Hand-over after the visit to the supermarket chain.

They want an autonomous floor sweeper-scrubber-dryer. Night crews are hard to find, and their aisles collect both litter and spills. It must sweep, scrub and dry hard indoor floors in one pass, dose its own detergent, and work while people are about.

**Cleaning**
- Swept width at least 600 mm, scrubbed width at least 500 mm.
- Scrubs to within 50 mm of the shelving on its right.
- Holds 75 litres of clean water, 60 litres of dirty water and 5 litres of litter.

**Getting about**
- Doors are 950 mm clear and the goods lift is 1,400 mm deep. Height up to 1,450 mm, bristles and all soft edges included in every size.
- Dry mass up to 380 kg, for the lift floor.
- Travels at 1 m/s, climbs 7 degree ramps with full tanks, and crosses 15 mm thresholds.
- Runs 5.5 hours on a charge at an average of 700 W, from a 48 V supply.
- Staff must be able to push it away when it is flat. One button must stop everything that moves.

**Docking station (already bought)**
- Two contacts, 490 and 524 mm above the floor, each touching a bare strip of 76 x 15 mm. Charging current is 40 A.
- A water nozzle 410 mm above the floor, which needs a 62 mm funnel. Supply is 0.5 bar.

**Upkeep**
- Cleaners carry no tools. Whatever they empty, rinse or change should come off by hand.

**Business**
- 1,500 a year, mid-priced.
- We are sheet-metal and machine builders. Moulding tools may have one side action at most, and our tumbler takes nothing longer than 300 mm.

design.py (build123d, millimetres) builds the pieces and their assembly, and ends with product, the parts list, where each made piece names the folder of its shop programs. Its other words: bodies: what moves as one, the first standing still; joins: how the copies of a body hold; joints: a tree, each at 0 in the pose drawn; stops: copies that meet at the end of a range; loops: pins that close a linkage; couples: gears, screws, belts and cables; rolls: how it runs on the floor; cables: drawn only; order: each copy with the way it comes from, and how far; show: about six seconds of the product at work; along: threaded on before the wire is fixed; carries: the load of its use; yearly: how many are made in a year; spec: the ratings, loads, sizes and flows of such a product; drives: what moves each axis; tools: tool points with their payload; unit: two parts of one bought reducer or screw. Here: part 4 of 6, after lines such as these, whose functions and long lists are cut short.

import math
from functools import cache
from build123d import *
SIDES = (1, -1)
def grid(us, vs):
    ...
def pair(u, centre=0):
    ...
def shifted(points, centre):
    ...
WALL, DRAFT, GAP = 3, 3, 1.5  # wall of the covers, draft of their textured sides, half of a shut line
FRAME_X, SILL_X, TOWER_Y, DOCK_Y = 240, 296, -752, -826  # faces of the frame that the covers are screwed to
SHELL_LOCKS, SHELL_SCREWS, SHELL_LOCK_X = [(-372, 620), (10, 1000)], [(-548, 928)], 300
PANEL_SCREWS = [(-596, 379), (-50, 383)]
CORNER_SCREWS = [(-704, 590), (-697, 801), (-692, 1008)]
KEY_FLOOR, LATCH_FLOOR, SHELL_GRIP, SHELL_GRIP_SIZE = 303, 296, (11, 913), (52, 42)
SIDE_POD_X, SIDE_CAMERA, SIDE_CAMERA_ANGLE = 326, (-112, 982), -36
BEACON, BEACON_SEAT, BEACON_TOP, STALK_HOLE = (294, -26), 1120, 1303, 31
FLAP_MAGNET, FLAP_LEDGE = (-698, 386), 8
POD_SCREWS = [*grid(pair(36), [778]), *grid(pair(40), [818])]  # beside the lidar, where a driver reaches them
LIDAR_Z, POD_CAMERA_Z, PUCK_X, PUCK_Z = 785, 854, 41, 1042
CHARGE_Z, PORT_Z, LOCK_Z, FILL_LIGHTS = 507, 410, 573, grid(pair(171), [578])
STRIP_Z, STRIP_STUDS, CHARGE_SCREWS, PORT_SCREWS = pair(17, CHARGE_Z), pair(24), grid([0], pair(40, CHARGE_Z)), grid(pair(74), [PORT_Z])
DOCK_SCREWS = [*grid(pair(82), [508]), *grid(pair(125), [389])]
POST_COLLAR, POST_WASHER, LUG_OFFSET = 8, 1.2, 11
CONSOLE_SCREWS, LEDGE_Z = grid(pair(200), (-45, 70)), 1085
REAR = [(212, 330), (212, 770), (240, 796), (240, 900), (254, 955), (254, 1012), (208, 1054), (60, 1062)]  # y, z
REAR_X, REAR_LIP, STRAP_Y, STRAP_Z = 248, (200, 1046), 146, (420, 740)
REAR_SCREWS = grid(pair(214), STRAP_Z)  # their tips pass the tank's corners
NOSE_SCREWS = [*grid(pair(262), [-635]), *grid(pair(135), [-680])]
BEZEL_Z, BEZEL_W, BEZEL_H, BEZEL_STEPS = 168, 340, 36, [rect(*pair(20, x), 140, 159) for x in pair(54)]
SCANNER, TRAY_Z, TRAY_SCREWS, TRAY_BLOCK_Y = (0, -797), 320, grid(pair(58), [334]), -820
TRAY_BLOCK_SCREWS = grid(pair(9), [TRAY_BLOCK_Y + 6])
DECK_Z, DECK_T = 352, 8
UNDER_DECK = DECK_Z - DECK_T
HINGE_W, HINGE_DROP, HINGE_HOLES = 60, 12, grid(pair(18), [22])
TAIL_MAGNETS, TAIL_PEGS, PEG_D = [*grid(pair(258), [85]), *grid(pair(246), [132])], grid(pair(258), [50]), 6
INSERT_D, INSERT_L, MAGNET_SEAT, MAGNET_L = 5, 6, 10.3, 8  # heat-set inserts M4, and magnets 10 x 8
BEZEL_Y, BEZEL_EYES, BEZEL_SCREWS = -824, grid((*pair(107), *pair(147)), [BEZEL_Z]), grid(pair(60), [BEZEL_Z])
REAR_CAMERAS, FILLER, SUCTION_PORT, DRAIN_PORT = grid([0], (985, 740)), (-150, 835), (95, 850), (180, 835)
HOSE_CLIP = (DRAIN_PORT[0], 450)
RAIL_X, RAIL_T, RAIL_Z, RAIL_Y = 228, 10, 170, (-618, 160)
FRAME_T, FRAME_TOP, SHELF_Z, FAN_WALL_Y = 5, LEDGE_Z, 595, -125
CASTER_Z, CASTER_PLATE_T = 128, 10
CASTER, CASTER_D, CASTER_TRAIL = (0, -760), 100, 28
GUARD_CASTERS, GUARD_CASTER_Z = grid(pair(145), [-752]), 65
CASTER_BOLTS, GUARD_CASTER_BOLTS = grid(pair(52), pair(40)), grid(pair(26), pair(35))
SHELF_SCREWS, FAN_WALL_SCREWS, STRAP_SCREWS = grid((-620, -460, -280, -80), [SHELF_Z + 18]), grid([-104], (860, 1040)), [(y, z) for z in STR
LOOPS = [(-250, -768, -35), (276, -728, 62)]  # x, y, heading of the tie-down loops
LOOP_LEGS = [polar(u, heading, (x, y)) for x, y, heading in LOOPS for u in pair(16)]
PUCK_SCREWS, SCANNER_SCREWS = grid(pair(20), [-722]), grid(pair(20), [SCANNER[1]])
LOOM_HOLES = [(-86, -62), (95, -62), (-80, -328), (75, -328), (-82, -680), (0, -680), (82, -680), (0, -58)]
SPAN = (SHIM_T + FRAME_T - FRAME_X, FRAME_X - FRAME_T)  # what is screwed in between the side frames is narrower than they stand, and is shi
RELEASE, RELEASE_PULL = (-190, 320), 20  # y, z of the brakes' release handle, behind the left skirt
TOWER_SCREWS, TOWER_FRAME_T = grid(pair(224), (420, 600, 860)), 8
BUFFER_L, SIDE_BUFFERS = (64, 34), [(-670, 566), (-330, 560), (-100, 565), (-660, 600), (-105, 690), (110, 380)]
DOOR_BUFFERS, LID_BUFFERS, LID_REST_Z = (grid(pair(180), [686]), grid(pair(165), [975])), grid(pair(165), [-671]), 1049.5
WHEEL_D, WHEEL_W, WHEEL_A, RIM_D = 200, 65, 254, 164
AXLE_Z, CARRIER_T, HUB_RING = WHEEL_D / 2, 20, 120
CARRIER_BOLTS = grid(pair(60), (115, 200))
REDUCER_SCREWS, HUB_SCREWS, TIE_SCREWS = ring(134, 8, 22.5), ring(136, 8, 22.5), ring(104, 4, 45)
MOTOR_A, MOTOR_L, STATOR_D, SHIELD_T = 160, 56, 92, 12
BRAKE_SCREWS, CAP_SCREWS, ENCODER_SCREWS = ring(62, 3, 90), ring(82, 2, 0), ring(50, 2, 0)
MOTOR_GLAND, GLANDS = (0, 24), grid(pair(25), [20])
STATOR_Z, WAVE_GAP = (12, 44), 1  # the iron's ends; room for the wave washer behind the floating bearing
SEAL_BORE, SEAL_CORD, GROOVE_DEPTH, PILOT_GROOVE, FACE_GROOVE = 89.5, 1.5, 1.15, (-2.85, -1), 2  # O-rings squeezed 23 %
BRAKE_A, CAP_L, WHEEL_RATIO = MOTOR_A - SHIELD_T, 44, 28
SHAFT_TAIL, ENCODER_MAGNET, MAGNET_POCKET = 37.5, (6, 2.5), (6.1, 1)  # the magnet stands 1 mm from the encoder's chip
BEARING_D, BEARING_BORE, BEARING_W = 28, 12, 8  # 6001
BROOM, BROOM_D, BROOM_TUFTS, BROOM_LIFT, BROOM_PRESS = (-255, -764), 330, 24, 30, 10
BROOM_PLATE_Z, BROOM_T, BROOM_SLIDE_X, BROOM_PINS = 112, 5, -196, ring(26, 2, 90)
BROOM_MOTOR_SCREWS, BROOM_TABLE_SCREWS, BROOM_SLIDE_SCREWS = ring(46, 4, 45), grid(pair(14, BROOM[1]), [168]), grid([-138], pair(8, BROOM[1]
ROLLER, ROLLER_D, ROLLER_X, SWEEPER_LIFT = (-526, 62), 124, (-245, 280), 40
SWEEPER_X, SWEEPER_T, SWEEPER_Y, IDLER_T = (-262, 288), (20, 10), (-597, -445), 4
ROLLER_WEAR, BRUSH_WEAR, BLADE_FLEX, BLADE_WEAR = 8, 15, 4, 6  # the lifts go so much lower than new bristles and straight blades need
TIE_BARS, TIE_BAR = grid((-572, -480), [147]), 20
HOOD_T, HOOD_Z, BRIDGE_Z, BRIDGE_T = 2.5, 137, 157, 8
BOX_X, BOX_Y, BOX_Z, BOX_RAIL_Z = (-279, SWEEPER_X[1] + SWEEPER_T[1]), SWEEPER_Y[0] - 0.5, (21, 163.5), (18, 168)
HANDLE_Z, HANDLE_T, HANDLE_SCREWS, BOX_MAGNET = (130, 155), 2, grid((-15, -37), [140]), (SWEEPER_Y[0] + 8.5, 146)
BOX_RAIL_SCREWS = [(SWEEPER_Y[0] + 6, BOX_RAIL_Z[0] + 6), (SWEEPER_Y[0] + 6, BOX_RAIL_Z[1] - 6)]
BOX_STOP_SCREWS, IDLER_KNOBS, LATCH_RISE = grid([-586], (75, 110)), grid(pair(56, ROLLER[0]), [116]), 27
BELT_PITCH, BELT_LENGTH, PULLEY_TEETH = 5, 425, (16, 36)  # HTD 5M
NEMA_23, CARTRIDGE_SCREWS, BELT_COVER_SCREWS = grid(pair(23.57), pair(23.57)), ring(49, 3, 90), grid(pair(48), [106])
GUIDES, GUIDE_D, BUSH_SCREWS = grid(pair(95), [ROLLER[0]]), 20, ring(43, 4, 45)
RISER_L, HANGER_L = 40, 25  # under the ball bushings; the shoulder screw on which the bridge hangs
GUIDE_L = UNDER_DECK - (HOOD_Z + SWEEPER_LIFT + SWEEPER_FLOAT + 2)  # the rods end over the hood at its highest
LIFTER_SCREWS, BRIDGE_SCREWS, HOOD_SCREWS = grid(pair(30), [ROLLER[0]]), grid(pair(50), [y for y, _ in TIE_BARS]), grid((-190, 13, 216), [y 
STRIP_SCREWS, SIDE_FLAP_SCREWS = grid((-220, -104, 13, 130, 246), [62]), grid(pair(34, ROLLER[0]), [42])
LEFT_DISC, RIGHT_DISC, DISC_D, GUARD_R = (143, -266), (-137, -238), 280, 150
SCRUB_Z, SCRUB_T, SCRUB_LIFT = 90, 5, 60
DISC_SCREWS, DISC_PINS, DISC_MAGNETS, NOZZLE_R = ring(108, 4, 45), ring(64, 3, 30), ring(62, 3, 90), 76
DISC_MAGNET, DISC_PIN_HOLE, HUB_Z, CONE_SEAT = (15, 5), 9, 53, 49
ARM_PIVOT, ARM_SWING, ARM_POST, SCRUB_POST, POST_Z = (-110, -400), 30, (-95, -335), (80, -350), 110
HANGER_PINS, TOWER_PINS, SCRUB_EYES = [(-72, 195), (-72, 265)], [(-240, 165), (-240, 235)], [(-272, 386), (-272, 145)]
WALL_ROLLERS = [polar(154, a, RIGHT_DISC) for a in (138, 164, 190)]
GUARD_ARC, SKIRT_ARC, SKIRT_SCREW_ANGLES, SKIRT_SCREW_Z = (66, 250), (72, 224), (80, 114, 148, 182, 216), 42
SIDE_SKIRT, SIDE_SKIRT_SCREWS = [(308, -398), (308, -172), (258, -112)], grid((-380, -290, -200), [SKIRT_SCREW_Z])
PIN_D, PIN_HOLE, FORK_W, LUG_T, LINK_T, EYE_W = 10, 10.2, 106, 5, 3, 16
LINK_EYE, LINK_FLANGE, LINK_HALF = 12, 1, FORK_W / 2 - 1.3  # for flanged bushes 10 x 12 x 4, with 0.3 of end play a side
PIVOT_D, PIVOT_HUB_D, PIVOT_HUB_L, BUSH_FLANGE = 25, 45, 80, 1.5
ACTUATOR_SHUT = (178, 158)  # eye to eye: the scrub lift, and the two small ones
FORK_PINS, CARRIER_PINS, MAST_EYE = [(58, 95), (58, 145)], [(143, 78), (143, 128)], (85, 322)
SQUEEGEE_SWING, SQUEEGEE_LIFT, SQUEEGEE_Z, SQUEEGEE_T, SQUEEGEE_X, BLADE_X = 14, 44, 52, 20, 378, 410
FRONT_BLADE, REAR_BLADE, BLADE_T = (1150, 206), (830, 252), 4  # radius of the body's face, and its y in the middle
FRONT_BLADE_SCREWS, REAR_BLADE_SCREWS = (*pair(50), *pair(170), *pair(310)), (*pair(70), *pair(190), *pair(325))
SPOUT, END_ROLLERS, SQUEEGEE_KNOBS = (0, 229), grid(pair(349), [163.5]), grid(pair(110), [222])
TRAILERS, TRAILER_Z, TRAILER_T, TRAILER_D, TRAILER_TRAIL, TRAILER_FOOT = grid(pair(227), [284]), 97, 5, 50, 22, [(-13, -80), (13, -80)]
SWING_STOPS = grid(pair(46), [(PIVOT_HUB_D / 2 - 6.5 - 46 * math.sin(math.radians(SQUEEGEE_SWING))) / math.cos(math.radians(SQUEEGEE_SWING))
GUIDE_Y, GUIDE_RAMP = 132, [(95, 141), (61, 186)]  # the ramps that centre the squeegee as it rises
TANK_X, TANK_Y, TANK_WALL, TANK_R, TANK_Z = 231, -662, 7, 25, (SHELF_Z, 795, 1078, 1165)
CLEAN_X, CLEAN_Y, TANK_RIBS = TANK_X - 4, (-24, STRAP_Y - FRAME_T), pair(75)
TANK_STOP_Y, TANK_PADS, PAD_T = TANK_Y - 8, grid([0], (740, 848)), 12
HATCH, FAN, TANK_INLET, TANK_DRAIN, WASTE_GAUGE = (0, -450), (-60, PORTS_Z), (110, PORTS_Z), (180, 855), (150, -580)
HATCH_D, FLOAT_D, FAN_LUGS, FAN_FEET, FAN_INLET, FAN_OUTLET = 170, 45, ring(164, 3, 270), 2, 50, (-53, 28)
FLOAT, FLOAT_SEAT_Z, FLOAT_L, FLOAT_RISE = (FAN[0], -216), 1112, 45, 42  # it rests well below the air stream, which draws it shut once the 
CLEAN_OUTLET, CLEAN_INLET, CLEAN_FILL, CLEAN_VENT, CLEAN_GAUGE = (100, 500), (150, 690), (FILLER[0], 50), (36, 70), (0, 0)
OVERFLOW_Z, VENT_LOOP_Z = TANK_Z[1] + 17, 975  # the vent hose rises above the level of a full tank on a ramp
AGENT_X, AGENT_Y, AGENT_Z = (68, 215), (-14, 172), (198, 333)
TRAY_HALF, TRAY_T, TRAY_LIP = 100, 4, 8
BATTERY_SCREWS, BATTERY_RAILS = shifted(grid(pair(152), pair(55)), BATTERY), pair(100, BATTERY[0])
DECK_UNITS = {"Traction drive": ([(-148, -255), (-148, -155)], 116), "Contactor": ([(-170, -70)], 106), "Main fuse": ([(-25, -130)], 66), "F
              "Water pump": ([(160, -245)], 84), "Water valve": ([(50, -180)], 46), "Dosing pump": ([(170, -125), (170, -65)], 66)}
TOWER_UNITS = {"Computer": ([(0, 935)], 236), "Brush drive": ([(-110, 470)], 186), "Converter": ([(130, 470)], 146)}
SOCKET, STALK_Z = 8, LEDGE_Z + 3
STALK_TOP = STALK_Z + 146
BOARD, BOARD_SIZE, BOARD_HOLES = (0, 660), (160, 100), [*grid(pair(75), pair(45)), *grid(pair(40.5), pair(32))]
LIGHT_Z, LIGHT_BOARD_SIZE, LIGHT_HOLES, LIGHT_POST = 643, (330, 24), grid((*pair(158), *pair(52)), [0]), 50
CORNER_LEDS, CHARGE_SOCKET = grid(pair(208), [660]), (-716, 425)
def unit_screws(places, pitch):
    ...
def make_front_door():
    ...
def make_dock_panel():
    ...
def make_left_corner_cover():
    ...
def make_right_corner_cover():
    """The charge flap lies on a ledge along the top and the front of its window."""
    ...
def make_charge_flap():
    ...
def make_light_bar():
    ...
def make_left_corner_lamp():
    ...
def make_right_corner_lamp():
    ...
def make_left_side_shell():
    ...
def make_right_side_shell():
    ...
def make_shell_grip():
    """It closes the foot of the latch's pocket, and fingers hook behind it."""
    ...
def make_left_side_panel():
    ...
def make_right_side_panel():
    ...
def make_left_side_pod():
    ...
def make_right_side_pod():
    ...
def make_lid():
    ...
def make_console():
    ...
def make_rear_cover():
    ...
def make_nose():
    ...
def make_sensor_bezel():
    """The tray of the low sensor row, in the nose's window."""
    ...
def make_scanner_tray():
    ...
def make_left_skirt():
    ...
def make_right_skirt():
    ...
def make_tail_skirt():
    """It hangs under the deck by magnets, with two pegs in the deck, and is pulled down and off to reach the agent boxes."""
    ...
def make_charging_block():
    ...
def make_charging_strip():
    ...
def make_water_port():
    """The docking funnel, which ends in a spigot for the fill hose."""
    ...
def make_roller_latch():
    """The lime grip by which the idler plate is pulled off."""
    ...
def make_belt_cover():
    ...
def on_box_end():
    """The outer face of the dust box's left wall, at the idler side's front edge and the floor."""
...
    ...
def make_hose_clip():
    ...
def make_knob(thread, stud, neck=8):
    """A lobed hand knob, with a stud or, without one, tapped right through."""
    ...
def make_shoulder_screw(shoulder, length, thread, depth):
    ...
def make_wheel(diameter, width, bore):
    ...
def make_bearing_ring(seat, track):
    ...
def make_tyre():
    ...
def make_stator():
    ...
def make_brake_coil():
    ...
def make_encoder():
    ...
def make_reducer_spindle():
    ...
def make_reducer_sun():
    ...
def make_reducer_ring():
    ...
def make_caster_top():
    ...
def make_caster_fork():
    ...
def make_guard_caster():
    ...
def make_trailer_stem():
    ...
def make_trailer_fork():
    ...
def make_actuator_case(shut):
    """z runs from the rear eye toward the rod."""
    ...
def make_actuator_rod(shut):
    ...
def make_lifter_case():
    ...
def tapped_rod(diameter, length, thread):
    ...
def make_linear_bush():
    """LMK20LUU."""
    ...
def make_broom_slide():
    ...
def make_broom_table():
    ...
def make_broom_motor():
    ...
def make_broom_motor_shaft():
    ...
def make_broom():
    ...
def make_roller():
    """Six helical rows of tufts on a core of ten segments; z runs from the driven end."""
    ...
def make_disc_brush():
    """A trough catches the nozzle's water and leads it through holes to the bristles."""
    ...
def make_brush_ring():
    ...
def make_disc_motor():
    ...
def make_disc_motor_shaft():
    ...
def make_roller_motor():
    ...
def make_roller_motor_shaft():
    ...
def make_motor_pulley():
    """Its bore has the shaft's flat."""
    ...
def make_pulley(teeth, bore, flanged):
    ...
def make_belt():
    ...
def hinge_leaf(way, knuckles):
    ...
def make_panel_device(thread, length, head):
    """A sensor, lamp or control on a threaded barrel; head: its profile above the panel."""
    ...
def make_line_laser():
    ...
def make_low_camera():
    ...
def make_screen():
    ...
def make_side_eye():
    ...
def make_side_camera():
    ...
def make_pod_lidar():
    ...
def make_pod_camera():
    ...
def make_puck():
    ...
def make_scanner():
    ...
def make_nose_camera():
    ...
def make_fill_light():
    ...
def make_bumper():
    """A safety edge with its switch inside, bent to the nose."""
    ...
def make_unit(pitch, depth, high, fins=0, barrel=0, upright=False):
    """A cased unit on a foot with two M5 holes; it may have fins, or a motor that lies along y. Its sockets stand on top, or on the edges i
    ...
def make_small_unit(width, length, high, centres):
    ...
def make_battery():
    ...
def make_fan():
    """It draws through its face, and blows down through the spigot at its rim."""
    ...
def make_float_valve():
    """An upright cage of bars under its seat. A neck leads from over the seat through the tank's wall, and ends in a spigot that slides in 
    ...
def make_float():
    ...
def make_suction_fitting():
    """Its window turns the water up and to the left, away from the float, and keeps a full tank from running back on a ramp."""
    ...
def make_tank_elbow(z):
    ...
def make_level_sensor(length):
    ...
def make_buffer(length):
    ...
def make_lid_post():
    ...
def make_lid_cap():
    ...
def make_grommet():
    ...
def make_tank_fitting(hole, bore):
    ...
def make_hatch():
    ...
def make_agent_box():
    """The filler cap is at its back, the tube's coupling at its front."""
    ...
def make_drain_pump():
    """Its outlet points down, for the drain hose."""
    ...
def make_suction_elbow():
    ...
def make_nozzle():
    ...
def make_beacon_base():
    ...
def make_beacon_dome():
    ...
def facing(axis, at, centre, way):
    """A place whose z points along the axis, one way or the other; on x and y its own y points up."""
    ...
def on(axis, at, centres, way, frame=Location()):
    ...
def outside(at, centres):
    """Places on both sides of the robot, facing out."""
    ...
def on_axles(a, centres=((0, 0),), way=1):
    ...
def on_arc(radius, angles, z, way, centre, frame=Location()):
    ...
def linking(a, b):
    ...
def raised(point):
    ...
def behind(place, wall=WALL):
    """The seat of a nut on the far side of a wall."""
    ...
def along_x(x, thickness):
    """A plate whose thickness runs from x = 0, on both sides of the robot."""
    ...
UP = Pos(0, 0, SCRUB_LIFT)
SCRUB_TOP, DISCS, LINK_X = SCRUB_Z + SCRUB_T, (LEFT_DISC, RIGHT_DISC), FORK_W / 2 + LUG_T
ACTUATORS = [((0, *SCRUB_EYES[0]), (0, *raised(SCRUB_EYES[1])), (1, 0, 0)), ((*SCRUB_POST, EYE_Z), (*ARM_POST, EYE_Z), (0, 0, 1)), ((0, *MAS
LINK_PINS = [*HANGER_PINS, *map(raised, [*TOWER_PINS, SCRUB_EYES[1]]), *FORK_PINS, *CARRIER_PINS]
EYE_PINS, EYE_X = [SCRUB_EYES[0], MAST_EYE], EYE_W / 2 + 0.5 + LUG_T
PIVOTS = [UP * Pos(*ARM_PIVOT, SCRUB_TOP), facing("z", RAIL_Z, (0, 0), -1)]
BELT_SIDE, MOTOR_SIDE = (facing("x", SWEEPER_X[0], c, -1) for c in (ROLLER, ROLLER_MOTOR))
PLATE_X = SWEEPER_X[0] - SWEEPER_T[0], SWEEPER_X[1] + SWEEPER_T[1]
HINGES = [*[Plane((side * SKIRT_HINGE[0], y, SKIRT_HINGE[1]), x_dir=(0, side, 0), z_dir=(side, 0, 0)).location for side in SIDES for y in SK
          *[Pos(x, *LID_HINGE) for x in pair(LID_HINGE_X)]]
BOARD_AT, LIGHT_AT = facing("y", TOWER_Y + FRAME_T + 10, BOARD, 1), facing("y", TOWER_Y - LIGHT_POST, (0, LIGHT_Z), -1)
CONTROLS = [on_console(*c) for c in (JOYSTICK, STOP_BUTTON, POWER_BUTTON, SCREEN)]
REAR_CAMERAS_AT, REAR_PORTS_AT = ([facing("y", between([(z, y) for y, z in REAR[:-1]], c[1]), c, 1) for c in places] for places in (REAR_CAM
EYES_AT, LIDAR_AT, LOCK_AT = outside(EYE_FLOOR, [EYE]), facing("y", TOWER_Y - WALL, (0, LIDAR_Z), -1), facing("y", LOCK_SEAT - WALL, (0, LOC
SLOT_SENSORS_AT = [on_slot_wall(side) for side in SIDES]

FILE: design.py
BEZEL_AT = on("y", BEZEL_Y - WALL, [*BEZEL_EYES, (0, BEZEL_Z)], -1)
CASTERS_AT = on("z", TRAILER_Z + BLADE_FLEX, TRAILERS, 1)  # they touch the floor when the blades are bent over
STRIP_Y, IDLER_X = -849, PLATE_X[1] + IDLER_T
BLADE_Z = SQUEEGEE_Z - SQUEEGEE_T / 2
BRIDGE_TOP, AGENT_MIDDLE, RELEASE_AT = BRIDGE_Z + BRIDGE_T, sum(AGENT_Y) / 2, facing("x", RAIL_X, RELEASE, 1)
SHIELDS_AT = [*on_axles(MOTOR_A + MOTOR_L), *[at * Rot(0, 180, 0) for at in on_axles(MOTOR_A)]]
LINK_EYES = [pin for ends in (zip(HANGER_PINS, map(raised, TOWER_PINS)), zip(FORK_PINS, CARRIER_PINS)) for link in ends for pin in link]
POSTS_AT = on("y", STRIP_Y, grid(STRIP_STUDS, STRIP_Z), 1)  # the last two carry the lugs

SCREWS = {
    "Reducer screw": ("ISO4762 M6x30", on_axles(RAIL_X, REDUCER_SCREWS, -1)),
    "Tie screw": ("ISO4762 M5x90", on_axles(BRAKE_A, TIE_SCREWS, -1)),
    "Brake screw": ("ISO4762 M4x35", on_axles(BRAKE_A - 26, BRAKE_SCREWS, -1)),
    "Encoder screw": ("ISO4762 M3x8", on_axles(BRAKE_A - 29, ENCODER_SCREWS, -1)),
    "Motor cap screw": ("ISO4762 M4x55", on_axles(BRAKE_A - CAP_L - 0.8, CAP_SCREWS, -1)),
    "Carrier bolt": ("ISO4762 M10x30", on_axles(RAIL_X + CARRIER_T, CARRIER_BOLTS)),
    "Hub screw": ("ISO7380 M6x25", on_axles(WHEEL_A + 62, HUB_SCREWS)),
    "Caster bolt": ("ISO4762 M10x16", on("z", CASTER_Z - 5, shifted(CASTER_BOLTS, CASTER), -1)),
    "Guard caster bolt": ("ISO4762 M8x12", on("z", CASTER_Z - 4, [p for c in GUARD_CASTERS for p in shifted(GUARD_CASTER_BOLTS, c)], -1)),
    "Swing stop": ("ISO4762 M8x10", on("z", RAIL_Z, SWING_STOPS, -1)),
    "Pivot screw": ("ISO4762 M10x25", [UP * facing("z", SCRUB_Z, ARM_PIVOT, -1), facing("z", RAIL_Z + 10, (0, 0), 1)]),
    "Disc motor screw": ("ISO7380 M5x14", on("z", SCRUB_TOP + 8, [p for c in DISCS for p in shifted(DISC_SCREWS, c)], 1, UP)),
    "Disc hub screw": ("ISO4762 M8x20", on("z", CONE_SEAT, DISCS, -1, UP)),
    "Edge skirt screw": ("ISO7380 M5x10", on_arc(GUARD_R + 2.5, SKIRT_SCREW_ANGLES, SKIRT_SCREW_Z, 1, RIGHT_DISC, UP)),
    "Side skirt screw": ("ISO7380 M5x10", on("x", SIDE_SKIRT[0][0] + BLADE_T + 1.5, SIDE_SKIRT_SCREWS, 1, UP)),
    "Tie bar screw": ("ISO4762 M8x35", on("x", PLATE_X[0], TIE_BARS, -1)),
    "Idler side screw": ("ISO4762 M8x25", on("x", PLATE_X[1], TIE_BARS, 1)),
    "Box rail screw": ("ISO4762 M5x30", on("x", PLATE_X[0], BOX_RAIL_SCREWS, -1)),
    "Idler rail screw": ("ISO4762 M5x20", on("x", PLATE_X[1], BOX_RAIL_SCREWS, 1)),
    "Box stop screw": ("ISO7380 M5x14", on("x", PLATE_X[0] - 3, BOX_STOP_SCREWS, -1)),
    "Handle screw": ("ISO7380 M4x10", on("z", HANDLE_T, HANDLE_SCREWS, 1, on_box_end())),
    "Hood screw": ("ISO7380 M5x14", on("z", HOOD_Z - HOOD_T, HOOD_SCREWS, -1)),
    "Strip screw": ("ISO7380 M4x16", on("y", SWEEPER_Y[1] + HOOD_T + BLADE_T + 1.5, STRIP_SCREWS, 1)),
    "Side flap screw": ("ISO7380 M4x8", [*on("x", SWEEPER_X[0] + 3, SIDE_FLAP_SCREWS, 1), *on("x", IDLER_X + 3, SIDE_FLAP_SCREWS, 1)]),
    "Bridge screw": ("ISO4762 M5x20", on("z", BRIDGE_Z + BRIDGE_T, BRIDGE_SCREWS, 1)),
    "Bush screw": ("ISO4762 M5x55", on("z", BRIDGE_TOP + RISER_L + 8, [p for c in GUIDES for p in shifted(BUSH_SCREWS, c)], 1)),
    "Cartridge screw": ("ISO4762 M4x16", on("z", -6, CARTRIDGE_SCREWS, -1, BELT_SIDE)),
    "Roller motor screw": ("ISO7380 M5x30", on("z", SWEEPER_T[0], NEMA_23, 1, MOTOR_SIDE)),
    "Belt cover screw": ("ISO7380 M4x12", on("z", SWEEPER_T[0] + WALL, BELT_COVER_SCREWS, 1, BELT_SIDE)),
    "Idler pin screw": ("ISO7380 M6x12", on("x", IDLER_X, [ROLLER], 1)),
    "Latch screw": ("TAPPING 4.2x19", on("x", PLATE_X[1], shifted(grid(pair(18), [LATCH_RISE]), ROLLER), -1)),
    "Guide screw": ("ISO4762 M10x30", on("z", DECK_Z, GUIDES, 1)),
    "Lifter screw": ("ISO4762 M6x16", on("z", DECK_Z, LIFTER_SCREWS, 1)),
    "Broom slide screw": ("ISO4762 M5x12", on("z", CASTER_Z + CASTER_PLATE_T + 6, BROOM_SLIDE_SCREWS, 1)),
    "Broom bracket screw": ("ISO4762 M5x12", on("x", BROOM_SLIDE_X - BROOM_T, BROOM_TABLE_SCREWS, -1)),
    "Broom motor screw": ("ISO4762 M4x12", on("z", BROOM_PLATE_Z, shifted(BROOM_MOTOR_SCREWS, BROOM), -1)),
    "Blade screw": ("ISO7380 M5x14", [*on_arc(FRONT_BLADE[0] - BLADE_T - 1.5, [blade_angle(FRONT_BLADE, x) for x in FRONT_BLADE_SCREWS], BLADE_Z, -1, blade_centre(FRONT_BLADE)),
                                      *on_arc(REAR_BLADE[0] + BLADE_T + 1.5, [blade_angle(REAR_BLADE, x) for x in REAR_BLADE_SCREWS], BLADE_Z, 1, blade_centre(REAR_BLADE))]),
    "Trailer screw": ("ISO4762 M5x20", on("z", SQUEEGEE_Z + TRAILER_T, [p for c in TRAILERS for p in shifted(TRAILER_FOOT, c)], 1)),
    "Deck unit screw": ("ISO4762 M5x10", on("z", DECK_Z + 4, [c for unit in DECK_UNITS.values() for c in unit_screws(*unit)], 1)),
    "Tower unit screw": ("ISO4762 M5x10", on("y", TOWER_Y + FRAME_T + 4, [c for unit in TOWER_UNITS.values() for c in unit_screws(*unit)], 1)),
    "Board screw": ("ISO4762 M3x6", [*on("z", 1.6, BOARD_HOLES, 1, BOARD_AT), *on("z", 1.6, LIGHT_HOLES, 1, LIGHT_AT)]),
    "Battery screw": ("ISO4762 M5x10", on("x", FRAME_X + 4, BATTERY_SCREWS, 1)),
    "Tower screw": ("ISO4762 M6x14", on("y", TOWER_Y, TOWER_SCREWS, -1)),
    "Shelf screw": ("ISO7380 M5x12", outside(FRAME_X, SHELF_SCREWS)),
    "Strap screw": ("ISO7380 M5x12", outside(FRAME_X, STRAP_SCREWS)),
    "Fan wall screw": ("ISO7380 M5x12", outside(FRAME_X, FAN_WALL_SCREWS)),
    "Fan screw": ("ISO7380 M4x8", on("y", FAN_WALL_Y + FRAME_T + 3.5, shifted(FAN_LUGS, FAN), 1)),
    "Puck screw": ("ISO4762 M5x12", on("z", PUCK_Z - FRAME_T, PUCK_SCREWS, -1)),
    "Pod camera screw": ("ISO4762 M4x12", on("y", TOWER_Y + FRAME_T, grid(pair(20), [POD_CAMERA_Z]), 1)),
    "Scanner screw": ("ISO4762 M4x16", on("z", DECK_Z, SCANNER_SCREWS, 1)),
    "Corner LED screw": ("ISO7380 M4x8", on("y", TOWER_Y - 3, CORNER_LEDS, -1)),
    "Socket screw": ("ISO7380 M4x8", on("x", -FRAME_X - 3, grid([CHARGE_SOCKET[0]], pair(28, CHARGE_SOCKET[1])), -1)),
    "Dock part screw": ("ISO7380 M4x8", on("y", DOCK_Y - WALL, [*CHARGE_SCREWS, *PORT_SCREWS], -1)),
    "Bezel screw": ("ISO7380 M4x8", on("y", BEZEL_Y - WALL, BEZEL_SCREWS, -1)),
    "Tray block screw": ("ISO4762 M4x16", on("z", DECK_Z, [p for x, _ in TRAY_SCREWS for p in shifted(TRAY_BLOCK_SCREWS, (x, 0))], 1)),
    "Tray screw": ("ISO7380 M4x8", on("y", TRAY_BLOCK_Y - WALL, TRAY_SCREWS, -1)),
    "Door screw": ("ISO7380 M4x8", on("y", TOWER_Y - WALL, POD_SCREWS, -1)),
    "Dock panel screw": ("ISO7380 M5x8", on("y", DOCK_Y - WALL, DOCK_SCREWS, -1)),
    "Corner cover screw": ("ISO7380 M5x8", outside(FRAME_X + WALL, CORNER_SCREWS)),
    "Shell screw": ("ISO7380 M5x8", outside(FRAME_X + WALL, SHELL_SCREWS)),
    "Panel screw": ("ISO7380 M5x8", outside(SILL_X + WALL, PANEL_SCREWS)),
    "Rear cover screw": ("ISO7380 M5x8", on("y", STRAP_Y + WALL, REAR_SCREWS, 1)),
    "Console screw": ("ISO7380 M5x8", on("z", LEDGE_Z + WALL, CONSOLE_SCREWS, 1)),
    "Nose screw": ("TAPPING 4.2x19", on("z", DECK_Z, NOSE_SCREWS, 1)),
    "Hinge screw": ("ISO7380 M4x8", [p for at in HINGES for p in on("z", 3 - HINGE_DROP, HINGE_HOLES, 1, at)]),
    "Leaf screw": ("ISO7380 M4x8", [p for at in HINGES for p in on("z", -HINGE_DROP, [(u, -v) for u, v in HINGE_HOLES], -1, at)]),
}

THREAD_LOCKED = ("Reducer screw", "Tie screw", "Carrier bolt", "Hub screw", "Caster bolt", "Guard caster bolt", "Swing stop", "Pivot screw", "Disc motor screw", "Disc hub screw",
                 "Roller motor screw", "Idler pin screw", "Guide screw", "Lifter screw", "Broom slide screw", "Broom bracket screw", "Broom motor screw", "Fan screw")


def screws(name):
    spec, seats = SCREWS[name]
    return each(make_screw(spec), seats)


def each(piece, places):
    return [place * piece for place in places]


def actuator_at(end):
    return [Plane(ends[end], x_dir=axis, z_dir=Vector(ends[1]) - Vector(ends[0])).location for *ends, axis in ACTUATORS]


def on_deck(name, depth, high, **looks):
    return each(make_unit(DECK_UNITS[name][1], depth, high, **looks), on("z", DECK_Z, DECK_UNITS[name][0], 1))


def on_tower(name, depth, high, **looks):
    return each(make_unit(TOWER_UNITS[name][1], depth, high, upright=True, **looks), on("y", TOWER_Y + FRAME_T, TOWER_UNITS[name][0], 1))


def wheel_at(x, y, z):
    return Location((x, y, z), (0, 90, 0))


BEARINGS = [*on_axles(MOTOR_A - 4 + WAVE_GAP), *on_axles(MOTOR_A + MOTOR_L - 4), BELT_SIDE * Pos(0, 0, -6), BELT_SIDE * Pos(0, 0, SWEEPER_T[0] - BEARING_W), facing("x", ROLLER_X[1], ROLLER, -1)]


if __name__ == "__main__":
    assembly = Compound(children=[
        Location() * make_deck(),  # Deck-1
        *each(make_rail(), along_x(RAIL_X - RAIL_T, RAIL_T)),  # Rail
        Location() * make_bulkhead(),  # Bulkhead-1
        *each(make_gusset(), [Pos(x, 0, 0) for x in pair(32)]),  # Gusset
        Location() * make_caster_plate(),  # Caster plate-1
        Location() * make_sensor_bracket(),  # Sensor bracket-1
        Location() * make_cross_member(),  # Cross member-1
        *each(make_link_hanger(), along_x(FORK_W / 2, LUG_T)),  # Link hanger
        *each(make_actuator_lug(), along_x(EYE_X - LUG_T, LUG_T)),  # Actuator lug
        *each(make_agent_tray(), [Location((0, AGENT_MIDDLE, 0), (0, 0, a)) for a in (0, 180)]),  # Agent tray
        *each(make_tray_lip(), [Pos(side * sum(AGENT_X) / 2, y, AGENT_Z[0]) for side in SIDES for y in pair(TRAY_HALF - TRAY_T / 2, AGENT_MIDDLE)]),  # Tray lip
        *each(make_centring_guide(), [Location((0, GUIDE_Y + LUG_T / 2, 0), (0, 0, a)) for a in (0, 180)]),  # Centring guide
        *each(make_side_frame(), along_x(FRAME_X - FRAME_T, FRAME_T)),  # Side frame
        *each(make_sill(), along_x(SILL_X - FRAME_T, FRAME_T)),  # Sill
        *each(make_battery_rail(), [Pos(0, y, 0) for y in BATTERY_RAILS]),  # Battery rail
        Location() * make_tower_frame(),  # Tower frame-1
        Location() * make_tower(),  # Tower-1
        Location() * make_dock_bracket(),  # Dock bracket-1
        *each(make_tray_block(), [Pos(x, 0, 0) for x, _ in TRAY_SCREWS]),  # Tray block
        Location() * make_tank_stop(),  # Tank stop-1
        Location() * make_lid_rest(),  # Lid rest-1
        *each(make_lid_post(), on("z", LID_REST_Z, LID_BUFFERS, 1)),  # Lid post
        *each(make_lid_cap(), on("z", LID_REST_Z, LID_BUFFERS, 1)),  # Lid cap
        *each(make_buffer(BUFFER_L[0]), [*on("y", TOWER_Y, DOOR_BUFFERS[0], -1), *outside(FRAME_X, SIDE_BUFFERS)]),  # Long buffer
        *each(make_buffer(BUFFER_L[1]), on("y", TOWER_Y, DOOR_BUFFERS[1], -1)),  # Short buffer
        *each(make_grommet(), on("z", DECK_Z, LOOM_HOLES, 1)),  # Grommet
        *each(make_console_ledge(), [Location((side * (FRAME_X - FRAME_T), (CONSOLE_SCREWS[0][1] + CONSOLE_SCREWS[1][1]) / 2, LEDGE_Z), (0, 0, 90 - side * 90)) for side in SIDES]),  # Console ledge
        Location() * make_beacon_lug(),  # Beacon lug-1
        *each(make_tie_down_loop(), [Location((x, y, UNDER_DECK), (0, 0, heading)) for x, y, heading in LOOPS]),  # Tie-down loop
        *each(make_nut(6, 10, 5.2), on("z", DECK_Z, LOOP_LEGS, 1)),  # Loop nut
        Location() * make_shelf(),  # Shelf-1
        *each(make_tank_strap(), [Pos(0, 0, z) for z in STRAP_Z]),  # Tank strap
        Location() * make_fan_wall(),  # Fan wall-1
        *each(make_shim(), on("x", SPAN[0], [*SHELF_SCREWS, *STRAP_SCREWS, *FAN_WALL_SCREWS], -1)),  # Shim
        # wheel drives
        *each(make_wheel_carrier(), on_axles(RAIL_X)),  # Wheel carrier
        *each(make_motor_housing(), on_axles(MOTOR_A)),  # Motor housing
        *each(make_end_shield(), SHIELDS_AT),  # End shield
        *each(make_o_ring(), [at * Pos(0, 0, z) for z in (sum(PILOT_GROOVE) / 2, SHIELD_T - GROOVE_DEPTH / 2) for at in SHIELDS_AT]),  # Motor seal
        *each(make_wave_washer(), on_axles(MOTOR_A - 4)),  # Wave washer
        *each(make_motor_shaft(), on_axles(MOTOR_A)),  # Motor shaft
        *each(make_stator(), on_axles(MOTOR_A)),  # Wheel motor stator
        *each(bush(15.97, 53, STATOR_Z[1] - STATOR_Z[0]), on_axles(MOTOR_A + STATOR_Z[0])),  # Wheel motor rotor
        *each(make_bearing_ring(BEARING_BORE, 15.9), BEARINGS),  # Bearing inner ring
        *each(make_bearing_ring(BEARING_D, 15.92), BEARINGS),  # Bearing outer ring
        *each(make_brake_coil(), [at * Rot(0, 180, 0) for at in on_axles(BRAKE_A)]),  # Brake coil
        *each(bush(9.97, 45, 10), on_axles(BRAKE_A - 18)),  # Brake disc
        *each(bush(0, *ENCODER_MAGNET), on_axles(MOTOR_A - SHAFT_TAIL + MAGNET_POCKET[1] - ENCODER_MAGNET[1])),  # Encoder magnet
        *each(make_encoder(), [at * Rot(0, 180, 0) for at in on_axles(BRAKE_A - 26)]),  # Encoder
        *each(make_motor_cap(), [at * Rot(0, 180, 0) for at in on_axles(BRAKE_A)]),  # Motor cap
        *each(bush(4.3, 9, 0.8), on_axles(BRAKE_A - CAP_L, CAP_SCREWS, -1)),  # Sealing washer
        *each(make_gland(12, 5, 15, 20), on_axles(BRAKE_A - CAP_L, GLANDS, -1)),  # Cable gland
        *each(make_gland(20, 11, 24, 26), on_axles(BRAKE_A - CAP_L, [MOTOR_GLAND], -1)),  # Motor gland
        RELEASE_AT * make_release_body(),  # Release body-1
        RELEASE_AT * make_release_handle(),  # Release handle-1
        *each(make_reducer_spindle(), on_axles(RAIL_X + CARRIER_T)),  # Reducer spindle
        *each(make_reducer_ring(), on_axles(RAIL_X + CARRIER_T)),  # Reducer drum
        *each(make_reducer_sun(), on_axles(RAIL_X + CARRIER_T)),  # Reducer sun
        *each(make_rim(), on_axles(WHEEL_A)),  # Rim
        *each(make_tyre(), on_axles(WHEEL_A)),  # Tyre
        *each(make_hub_cover(), on_axles(WHEEL_A + 60)),  # Hub cover
        Pos(*CASTER, CASTER_Z) * make_caster_top(),  # Caster top-1
        Pos(*CASTER, CASTER_Z) * make_caster_fork(),  # Caster fork-1
        wheel_at(0, CASTER[1] + CASTER_TRAIL, CASTER_D / 2) * make_wheel(CASTER_D, 52, 12.1),  # Caster wheel-1
        *each(make_guard_caster(), on("z", CASTER_Z, GUARD_CASTERS, 1)),  # Guard caster fork
        *each(make_wheel(72, 35, 9.1), [wheel_at(*c, GUARD_CASTER_Z) for c in GUARD_CASTERS]),  # Guard caster wheel
        # links, pivots and actuators
        *each(make_scrub_link(), [linking(a, raised(b)) for a, b in zip(HANGER_PINS, TOWER_PINS)]),  # Scrub link
        *each(make_squeegee_link(), [linking(a, b) for a, b in zip(FORK_PINS, CARRIER_PINS)]),  # Squeegee link
        *each(round_part([(PIN_D + 0.02, -LINK_T), (LINK_EYE + 0.06, -LINK_T), (LINK_EYE + 0.06, 0), (18, 0), (18, LINK_FLANGE), (PIN_D + 0.02, LINK_FLANGE)]),
              outside(LINK_HALF, LINK_EYES)),  # Link bush
        *each(make_link_pin(), on("x", -LINK_X - 0.3, LINK_PINS, 1)),  # Link pin
        *each(make_eye_pin(), on("x", -EYE_X - 0.3, EYE_PINS, 1)),  # Eye pin
        *each(make_eye_post(), on("z", POST_Z, (SCRUB_POST, ARM_POST), 1, UP)),  # Eye post
        *each(make_clip(), [*on("x", LINK_X + 0.35, LINK_PINS, 1), *on("x", EYE_X + 0.35, EYE_PINS, 1), *[at * Rot(0, 0, 90) for at in on("z", POST_Z + EYE_W + 0.45, (SCRUB_POST, ARM_POST), 1, UP)]]),  # Pin clip
        *each(make_pivot_hub(), [at * Pos(0, 0, BUSH_FLANGE + 0.2) for at in PIVOTS]),  # Pivot hub
        *each(make_pivot_post(), PIVOTS),  # Pivot post
        *each(round_part([(PIVOT_D, -BUSH_FLANGE), (35, -BUSH_FLANGE), (35, 0), (28.04, 0), (28.04, 19.5), (PIVOT_D, 19.5)]),
              [at * Location((0, 0, BUSH_FLANGE + 0.2 + z), (a, 0, 0)) for at in PIVOTS for z, a in ((0, 0), (PIVOT_HUB_L, 180))]),  # Pivot bush
        actuator_at(0)[0] * make_actuator_case(ACTUATOR_SHUT[0]),  # Scrub actuator case-1
        actuator_at(1)[0] * make_actuator_rod(ACTUATOR_SHUT[0]),  # Scrub actuator rod-1
        *each(make_actuator_case(ACTUATOR_SHUT[1]), actuator_at(0)[1:]),  # Actuator case
        *each(make_actuator_rod(ACTUATOR_SHUT[1]), actuator_at(1)[1:]),  # Actuator rod
        *each(bush(10.1, 14, 40), [p for pin in (LINK_PINS[4], LINK_PINS[8]) for p in outside(EYE_W / 2 + 0.5, [pin])]),  # Eye sleeve
        # scrub deck
        UP * make_scrub_plate(),  # Scrub plate-1
        *each(make_scrub_cheek(), [UP * at for at in along_x(FORK_W / 2, LUG_T)]),  # Scrub cheek
        UP * make_scrub_beam(),  # Scrub beam-1
        UP * make_swing_arm(),  # Swing arm-1
        *each(make_disc_guard(), [Location((*c, SCRUB_LIFT), (0, 0, a)) for c, a in zip(DISCS, (200, 0))]),  # Disc guard
        Pos(*RIGHT_DISC, SCRUB_LIFT) * make_edge_skirt(),  # Edge skirt-1
        Pos(*RIGHT_DISC, SCRUB_LIFT) * make_edge_strap(),  # Edge strap-1
        UP * make_side_skirt(),  # Side skirt-1
        UP * make_side_strap(),  # Side strap-1
        *each(make_wheel(40, 16, 8.1), on("z", SCRUB_TOP + 8.2, WALL_ROLLERS, 1, UP)),  # Wall roller
        *each(make_shoulder_screw(8, 16.4, 6, 9.5), on("z", SCRUB_TOP, WALL_ROLLERS, 1, UP)),  # Wall roller screw
        *each(make_nut(6, 10, 3), on("z", SCRUB_Z, WALL_ROLLERS, -1, UP)),  # Wall roller nut
        *each(make_disc_motor(), on("z", SCRUB_TOP, DISCS, 1, UP)),  # Disc motor
        *each(make_disc_motor_shaft(), on("z", SCRUB_TOP, DISCS, 1, UP)),  # Disc motor shaft
        *each(make_disc_hub(), on("z", HUB_Z, DISCS, 1, UP)),  # Disc hub
        *each(make_brush_cone(), on("z", HUB_Z, DISCS, 1, UP)),  # Brush cone
        *each(round_part([(0, -5.5), (2, -5.5), (8, -2.5), (8, 12), (0, 12)]), on("z", HUB_Z, [p for c in DISCS for p in shifted(DISC_PINS, c)], 1, UP)),  # Brush pin
        *each(bush(0, *DISC_MAGNET), on("z", HUB_Z, [p for c in DISCS for p in shifted(DISC_MAGNETS, c)], 1, UP)),  # Brush magnet
        *each(make_disc_brush(), on("z", 0, DISCS, 1, UP)),  # Disc brush
        *each(make_brush_ring(), on("z", 0, DISCS, 1, UP)),  # Brush ring
        *each(make_nozzle(), on("z", SCRUB_TOP, NOZZLES, 1, UP)),  # Water nozzle
        # sweeper and broom
        Location() * make_drive_plate(),  # Drive plate-1
        Location() * make_idler_side(),  # Idler side-1
        Location() * make_idler_plate(),  # Idler plate-1
        facing("x", PLATE_X[1], ROLLER, -1) * make_idler_pin(),  # Idler pin-1

        facing("x", IDLER_X, (ROLLER[0], ROLLER[1] + LATCH_RISE), 1) * make_roller_latch(),  # Roller latch-1
        *each(make_knob(6, 12), on("x", IDLER_X, IDLER_KNOBS, 1)),  # Idler knob
        *each(make_tie_bar(), [Pos(0, *c) for c in TIE_BARS]),  # Tie bar
        *each(make_box_rail(), [Location((sum(SWEEPER_X) / 2, SWEEPER_Y[0], z), (0, a, 0)) for z, a in zip(BOX_RAIL_Z, (0, 180))]),  # Box rail
        Location() * make_box_stop(),  # Box stop-1
        Location() * make_dust_box(),  # Dust box-1
        Location() * make_box_sill(),  # Box sill-1
        on_box_end() * make_box_handle(),  # Box handle-1
        *each(make_nut(4, 7, 3.2), [*on("z", -WALL, HANDLE_SCREWS, -1, on_box_end()), facing("y", REAR[0][0] - WALL, HOSE_CLIP, -1)]),  # Small nut
        facing("x", PLATE_X[1] + 0.1, BOX_MAGNET, -1) * bush(0, 10, 10),  # Box magnet-1
        Location() * make_hood(),  # Hood-1
        Location() * make_cross_strip(),  # Cross strip-1
        Location() * make_strip_strap(),  # Strip strap-1
        Location() * make_nut_bar(),  # Nut bar-1
        Location() * make_roller_flap(),  # Roller flap-1
        *each(make_side_flap(), [Pos(SWEEPER_X[0], 0, 0), Pos(IDLER_X, 0, 0)]),  # Side flap
        Location() * make_bridge(),  # Bridge-1
        *each(make_bush_riser(), on("z", BRIDGE_TOP, GUIDES, 1)),  # Bush riser
        *each(make_linear_bush(), on("z", BRIDGE_TOP + RISER_L, GUIDES, 1)),  # Linear bush
        *each(tapped_rod(GUIDE_D, GUIDE_L, 10), on("z", UNDER_DECK, GUIDES, -1)),  # Guide rod
        Pos(0, ROLLER[0], UNDER_DECK) * make_lifter_case(),  # Lifter case-1
        Pos(0, ROLLER[0], BRIDGE_Z + HANGER_L) * tapped_rod(16, 93, 8),  # Lifter rod-1
        facing("z", BRIDGE_Z + HANGER_L, (0, ROLLER[0]), -1) * make_shoulder_screw(10, HANGER_L, 8, 13),  # Lifter rod screw-1
        BELT_SIDE * make_bearing_cartridge(),  # Bearing cartridge-1
        BELT_SIDE * make_roller_shaft(),  # Roller shaft-1
        BELT_SIDE * Location((-14, 0, -28), (0, 90, 0)) * bush(0, 5, 28),  # Roller pin-1
        BELT_SIDE * Pos(0, 0, SWEEPER_T[0]) * bush(12.1, 17, 2),  # Pulley spacer-1
        BELT_SIDE * Pos(0, 0, SWEEPER_T[0] + 2) * make_pulley(PULLEY_TEETH[1], 11.97, False),  # Roller pulley-1
        MOTOR_SIDE * Pos(0, 0, SWEEPER_T[0] + 2) * make_motor_pulley(),  # Motor pulley-1
        BELT_SIDE * Pos(0, 0, SWEEPER_T[0] + 5.75) * make_belt(),  # Belt-1
        MOTOR_SIDE * make_roller_motor(),  # Roller motor-1
        MOTOR_SIDE * make_roller_motor_shaft(),  # Roller motor shaft-1
        BELT_SIDE * Pos(0, 0, SWEEPER_T[0]) * make_belt_cover(),  # Belt cover-1
        facing("x", ROLLER_X[0], ROLLER, 1) * make_roller(),  # Roller-1
        Location() * make_broom_slide(),  # Broom slide-1
        Location() * make_broom_table(),  # Broom table-1
        Location() * make_broom_bracket(),  # Broom bracket-1
        Pos(*BROOM, BROOM_PLATE_Z + BROOM_T) * make_broom_motor(),  # Broom motor-1
        Pos(*BROOM, BROOM_PLATE_Z + BROOM_T) * make_broom_motor_shaft(),  # Broom motor shaft-1
        Pos(*BROOM, 63) * make_broom_column(),  # Broom column-1
        facing("x", BROOM[0] + 14, (BROOM[1], 97), 1) * Pos(0, 0, -10) * bush(0, 6, 10),  # Column set screw-1
        *each(bush(0, 5, 20), on("z", 56, shifted(BROOM_PINS, BROOM), 1)),  # Broom pin
        Pos(*BROOM, 0) * make_broom(),  # Side broom-1
        facing("z", 52, BROOM, -1) * make_knob(8, 25, 14),  # Broom knob-1
        # squeegee
        Location() * make_squeegee_fork(),  # Squeegee fork-1
        *each(make_squeegee_mast(), along_x(EYE_X - LUG_T, LUG_T)),  # Squeegee mast
        Location() * make_squeegee_carrier(),  # Squeegee carrier-1
        Location() * make_squeegee_body(),  # Squeegee body-1
        Pos(*SPOUT, SQUEEGEE_Z) * make_spout(),  # Spout-1
        Location() * make_front_blade(),  # Front blade-1
        Location() * make_rear_blade(),  # Rear blade-1
        Location() * make_front_strap(),  # Front strap-1
        Location() * make_rear_strap(),  # Rear strap-1
        *each(make_knob(6, 18), on("z", SQUEEGEE_Z + LUG_T, SQUEEGEE_KNOBS, 1)),  # Squeegee knob
        *each(round_part([(10.1, 0.2), (22, 0.2), (22, 17), (75, 17, 4), (75, 44.8, 4), (10.1, 44.8)]), on("z", SQUEEGEE_Z, END_ROLLERS, 1)),  # End roller
        *each(make_shoulder_screw(10, 45, 8, 13), on("z", SQUEEGEE_Z, END_ROLLERS, 1)),  # End roller screw
        *each(make_trailer_bracket(), on("z", 0, TRAILERS, 1)),  # Trailer bracket
        *each(make_trailer_stem(), CASTERS_AT),  # Trailer stem
        *each(make_trailer_fork(), CASTERS_AT),  # Trailer fork
        *each(make_wheel(TRAILER_D, 18, 6.1), [wheel_at(x, y + TRAILER_TRAIL, TRAILER_D / 2 + BLADE_FLEX) for x, y in TRAILERS]),  # Trailer wheel
        *each(make_knob(8, 0), on("z", TRAILER_Z + TRAILER_T, TRAILERS, 1)),  # Trailer knob
        *each(make_nut(8, 13, 4), on("z", TRAILER_Z, TRAILERS, -1)),  # Trailer nut
        # water and air
        Location() * make_clean_tank(),  # Clean tank-1
        Location() * make_waste_tank(),  # Waste tank-1
        Pos(*HATCH, TANK_Z[2]) * make_hatch(),  # Tank hatch-1
        facing("y", FAN_WALL_Y, TANK_INLET, 1) * make_suction_fitting(),  # Suction fitting-1
        facing("y", FAN_WALL_Y, TANK_DRAIN, 1) * make_tank_fitting(25, 20),  # Drain fitting-1
        Location() * make_float_valve(),  # Float valve-1
        Pos(*FLOAT, FLOAT_SEAT_Z - FLOAT_L - FLOAT_RISE) * make_float(),  # Float-1
        facing("y", CLEAN_Y[0], CLEAN_OUTLET, -1) * make_tank_fitting(16, 10),  # Outlet fitting-1
        facing("y", TANK_Y, CLEAN_INLET, -1) * make_tank_fitting(16, 10),  # Fill fitting-1
        Pos(*CLEAN_FILL, TANK_Z[1]) * make_tank_elbow(FILLER[1]),  # Fill elbow-1
        Location((*CLEAN_VENT, TANK_Z[1]), (0, 0, 180)) * make_tank_elbow(OVERFLOW_Z),  # Tank vent-1
        Pos(*WASTE_GAUGE, TANK_Z[2]) * make_level_sensor(150),  # Level sensor-1
        Pos(*CLEAN_GAUGE, TANK_Z[1]) * make_level_sensor(420),  # Long level sensor-1
        *each(make_tank_pad(), on("y", TANK_STOP_Y, TANK_PADS, 1)),  # Tank pad
        facing("y", FAN_WALL_Y + FRAME_T + FAN_FEET + 3, FAN, 1) * bush(37.2, FAN_INLET + 1.2, 14),  # Fan sleeve-1
        facing("y", FAN_WALL_Y + FRAME_T, FAN, 1) * make_fan(),  # Suction fan-1
        *each(make_agent_box(), [Pos(side * sum(AGENT_X) / 2, sum(AGENT_Y) / 2, AGENT_Z[0]) for side in SIDES]),  # Agent box
        *on_deck("Water pump", 160, 76, barrel=66),  # Water pump
        *on_deck("Water valve", 70, 62, barrel=26),  # Water valve
        *on_deck("Dosing pump", 52, 48, barrel=38),  # Dosing pump
        REAR_PORTS_AT[0] * make_panel_device(44, 16, [(64, 0), (64, 22, 4), (0, 22)]),  # Filler-1
        REAR_PORTS_AT[1] * make_suction_elbow(),  # Suction elbow-1
        REAR_PORTS_AT[2] * make_drain_pump(),  # Drain pump-1
        facing("y", REAR[0][0], HOSE_CLIP, 1) * make_hose_clip(),  # Hose clip-1
        *each(make_nut(44, 54, 6), [*map(behind, REAR_PORTS_AT), facing("y", FAN_WALL_Y, FAN, 1)]),  # Port nut
        # electrics
        Location() * make_battery(),  # Battery-1
        *on_deck("Traction drive", 90, 42, fins=7),  # Traction drive
        *on_deck("Contactor", 52, 70),  # Contactor
        *on_deck("Main fuse", 34, 32),  # Main fuse
        *on_deck("Fuse block", 50, 32),  # Fuse block
        *on_tower("Computer", 120, 66, fins=15),  # Computer
        *on_tower("Brush drive", 130, 50, fins=12),  # Brush drive
        *on_tower("Converter", 100, 46, fins=9),  # Converter
        BOARD_AT * make_io_board(),  # IO board-1
        LIGHT_AT * make_light_board(),  # Light board-1
        *each(make_standoff(10), on("z", -10, BOARD_HOLES, 1, BOARD_AT)),  # Board standoff
        *each(make_standoff(LIGHT_POST), on("z", -LIGHT_POST, LIGHT_HOLES, 1, LIGHT_AT)),  # Light standoff
        *each(make_small_unit(24, 44, 12, [(0, 0)]), on("y", TOWER_Y, CORNER_LEDS, -1)),  # Corner LED
        facing("x", -FRAME_X, CHARGE_SOCKET, -1) * make_small_unit(36, 68, 36, grid([0], pair(28))),  # Charge socket-1
        Location() * make_puck(),  # Top lidar-1
        LIDAR_AT * make_pod_lidar(),  # Pod lidar-1
        Location() * make_pod_camera(),  # Pod camera-1
        Location() * make_scanner(),  # Scanner-1
        Location() * make_nose_camera(),  # Nose camera-1
        BEZEL_AT[4] * make_low_camera(),  # Low camera-1
        *each(make_line_laser(), BEZEL_AT[:2]),  # Line laser
        *each(make_panel_device(16, 18, [(24, 0), (24, 6), (18, 6), (18, 13, 7), (0, 13)]), [*BEZEL_AT[2:4], *SLOT_SENSORS_AT]),  # Range sensor
        *each(make_side_eye(), EYES_AT),  # Side colour camera
        *each(make_side_camera(), [Location(), Location((0, 2 * SIDE_CAMERA[0], 0), (0, 0, 180)) * Pos(0, *SIDE_CAMERA) * Rot(-2 * SIDE_CAMERA_ANGLE, 0, 0) * Pos(0, -SIDE_CAMERA[0], -SIDE_CAMERA[1])]),  # Side depth camera
        *each(make_panel_device(22, 18, [(44, 0), (44, 4), (26, 4), (26, 7, 2), (0, 7)]), REAR_CAMERAS_AT),  # Rear camera
        *each(make_fill_light(), on("y", -836, FILL_LIGHTS, -1)),  # Fill light
        LOCK_AT * make_panel_device(12, 14, [(16, 0), (16, 4, 1.5), (0, 4)]),  # Panel lock-1
        behind(LOCK_AT) * make_nut(12, 17, 4),  # Lock nut-1
        CONTROLS[0] * make_panel_device(22, 30, [(36, 0), (36, 4), (14, 14), (8, 14), (8, 26), (18, 26, 3), (18, 36, 4), (0, 36)]),  # Joystick-1
        CONTROLS[1] * make_panel_device(22, 34, [(30, 0), (30, 8), (20, 8), (20, 14), (40, 14), (40, 26, 7), (0, 26)]),  # Stop button-1
        CONTROLS[2] * make_panel_device(22, 26, [(25, 0), (25, 2), (19, 2), (19, 3), (0, 3)]),  # Power button-1
        CONTROLS[3] * make_screen(),  # Screen-1
        *each(make_nut(22, 27, 5), [behind(CONTROLS[0], WALL + 0.35), *map(behind, (*CONTROLS[1:], *REAR_CAMERAS_AT, LIDAR_AT, BEZEL_AT[4]))]),  # Panel nut
        *each(make_nut(16, 20, 5), [*[behind(at, WALL + 0.1) for at in SLOT_SENSORS_AT], *map(behind, (*EYES_AT, *BEZEL_AT[:4])), behind(RELEASE_AT, RAIL_T)]),  # Sensor nut
        Pos(*BEACON, STALK_Z) * make_beacon_stalk(),  # Beacon stalk-1
        Pos(*BEACON, STALK_TOP) * make_beacon_base(),  # Beacon base-1
        Pos(*BEACON, STALK_TOP) * make_beacon_dome(),  # Beacon dome-1
        Location() * make_charging_block(),  # Charging block-1
        *each(make_charging_strip(), on("y", STRIP_Y, grid([0], STRIP_Z), -1)),  # Charging strip
        *each(round_part([(0, 0), (POST_COLLAR, 0), (POST_COLLAR, WALL), (5, WALL), (5, WALL + 11), (0, WALL + 11)]), POSTS_AT),  # Strip stud
        *each(bush(5.3, 15, POST_WASHER), [at * Pos(0, 0, WALL) for at in POSTS_AT]),  # Strip washer
        *each(make_cable_lug(), [at * Pos(0, 0, WALL + POST_WASHER) for at in POSTS_AT[2:]]),  # Cable lug
        *each(make_nut(5, 8, 4.7), [at * Pos(0, 0, WALL + POST_WASHER + 1.5 * (k > 1)) for k, at in enumerate(POSTS_AT)]),  # Strip nut
        Location() * make_water_port(),  # Water port-1
        # covers
        Location() * make_front_door(),  # Front door-1
        Location() * make_dock_panel(),  # Dock panel-1
        Location() * make_left_corner_cover(),  # Left corner cover-1
        Location() * make_right_corner_cover(),  # Right corner cover-1
        Location() * make_charge_flap(),  # Charge flap-1
        facing("x", -SILL_X - 0.1, FLAP_MAGNET, -1) * bush(0, 10, MAGNET_L),  # Flap magnet-1
        Location() * make_light_bar(),  # Light bar-1
        Location() * make_left_corner_lamp(),  # Left corner lamp-1
        Location() * make_right_corner_lamp(),  # Right corner lamp-1
        Location() * make_left_side_shell(),  # Left side shell-1
        Location() * make_right_side_shell(),  # Right side shell-1
        *each(make_shell_grip(), outside(LATCH_FLOOR, [SHELL_GRIP])),  # Shell grip
        *each(make_shell_lock(), outside(FRAME_X + WALL, SHELL_LOCKS)),  # Shell lock
        Location() * make_left_side_panel(),  # Left side panel-1
        Location() * make_right_side_panel(),  # Right side panel-1
        Location() * make_left_side_pod(),  # Left side pod-1
        Location() * make_right_side_pod(),  # Right side pod-1
        Location() * make_lid(),  # Lid-1
        Location() * make_console(),  # Console-1
        Location() * make_rear_cover(),  # Rear cover-1
        Location() * make_nose(),  # Nose-1
        Location() * make_sensor_bezel(),  # Sensor bezel-1
        Location() * make_bumper(),  # Bumper-1
        Location() * make_scanner_tray(),  # Scanner tray-1
        Location() * make_left_skirt(),  # Left skirt-1
        Location() * make_right_skirt(),  # Right skirt-1
        Location() * make_tail_skirt(),  # Tail skirt-1
        *each(bush(0, 10, MAGNET_L), on("z", UNDER_DECK - 0.1, TAIL_MAGNETS, -1)),  # Tail magnet
        *each(make_insert(), [p for at in HINGES for p in on("z", 3 - HINGE_DROP, [(u, -v) for u, v in HINGE_HOLES], -1, at)]),  # Insert
        *each(hinge_leaf(1, [(-30, -15), (15, 30)]), HINGES),  # Hinge base
        *each(hinge_leaf(-1, [pair(14.8)]), HINGES),  # Hinge leaf
        # screws
        *screws("Reducer screw"),  # Reducer screw
        *screws("Tie screw"),  # Tie screw
        *screws("Brake screw"),  # Brake screw
        *screws("Encoder screw"),  # Encoder screw
        *screws("Motor cap screw"),  # Motor cap screw
        *screws("Carrier bolt"),  # Carrier bolt
        *screws("Hub screw"),  # Hub screw
        *screws("Caster bolt"),  # Caster bolt
        *screws("Guard caster bolt"),  # Guard caster bolt
        *screws("Swing stop"),  # Swing stop
        *screws("Pivot screw"),  # Pivot screw
        *screws("Disc motor screw"),  # Disc motor screw
        *screws("Disc hub screw"),  # Disc hub screw
        *screws("Edge skirt screw"),  # Edge skirt screw
        *screws("Side skirt screw"),  # Side skirt screw
        *screws("Tie bar screw"),  # Tie bar screw
        *screws("Idler side screw"),  # Idler side screw
        *screws("Box rail screw"),  # Box rail screw
        *screws("Idler rail screw"),  # Idler rail screw
        *screws("Box stop screw"),  # Box stop screw
        *screws("Handle screw"),  # Handle screw
        *screws("Hood screw"),  # Hood screw
        *screws("Strip screw"),  # Strip screw
        *screws("Side flap screw"),  # Side flap screw
        *screws("Bridge screw"),  # Bridge screw
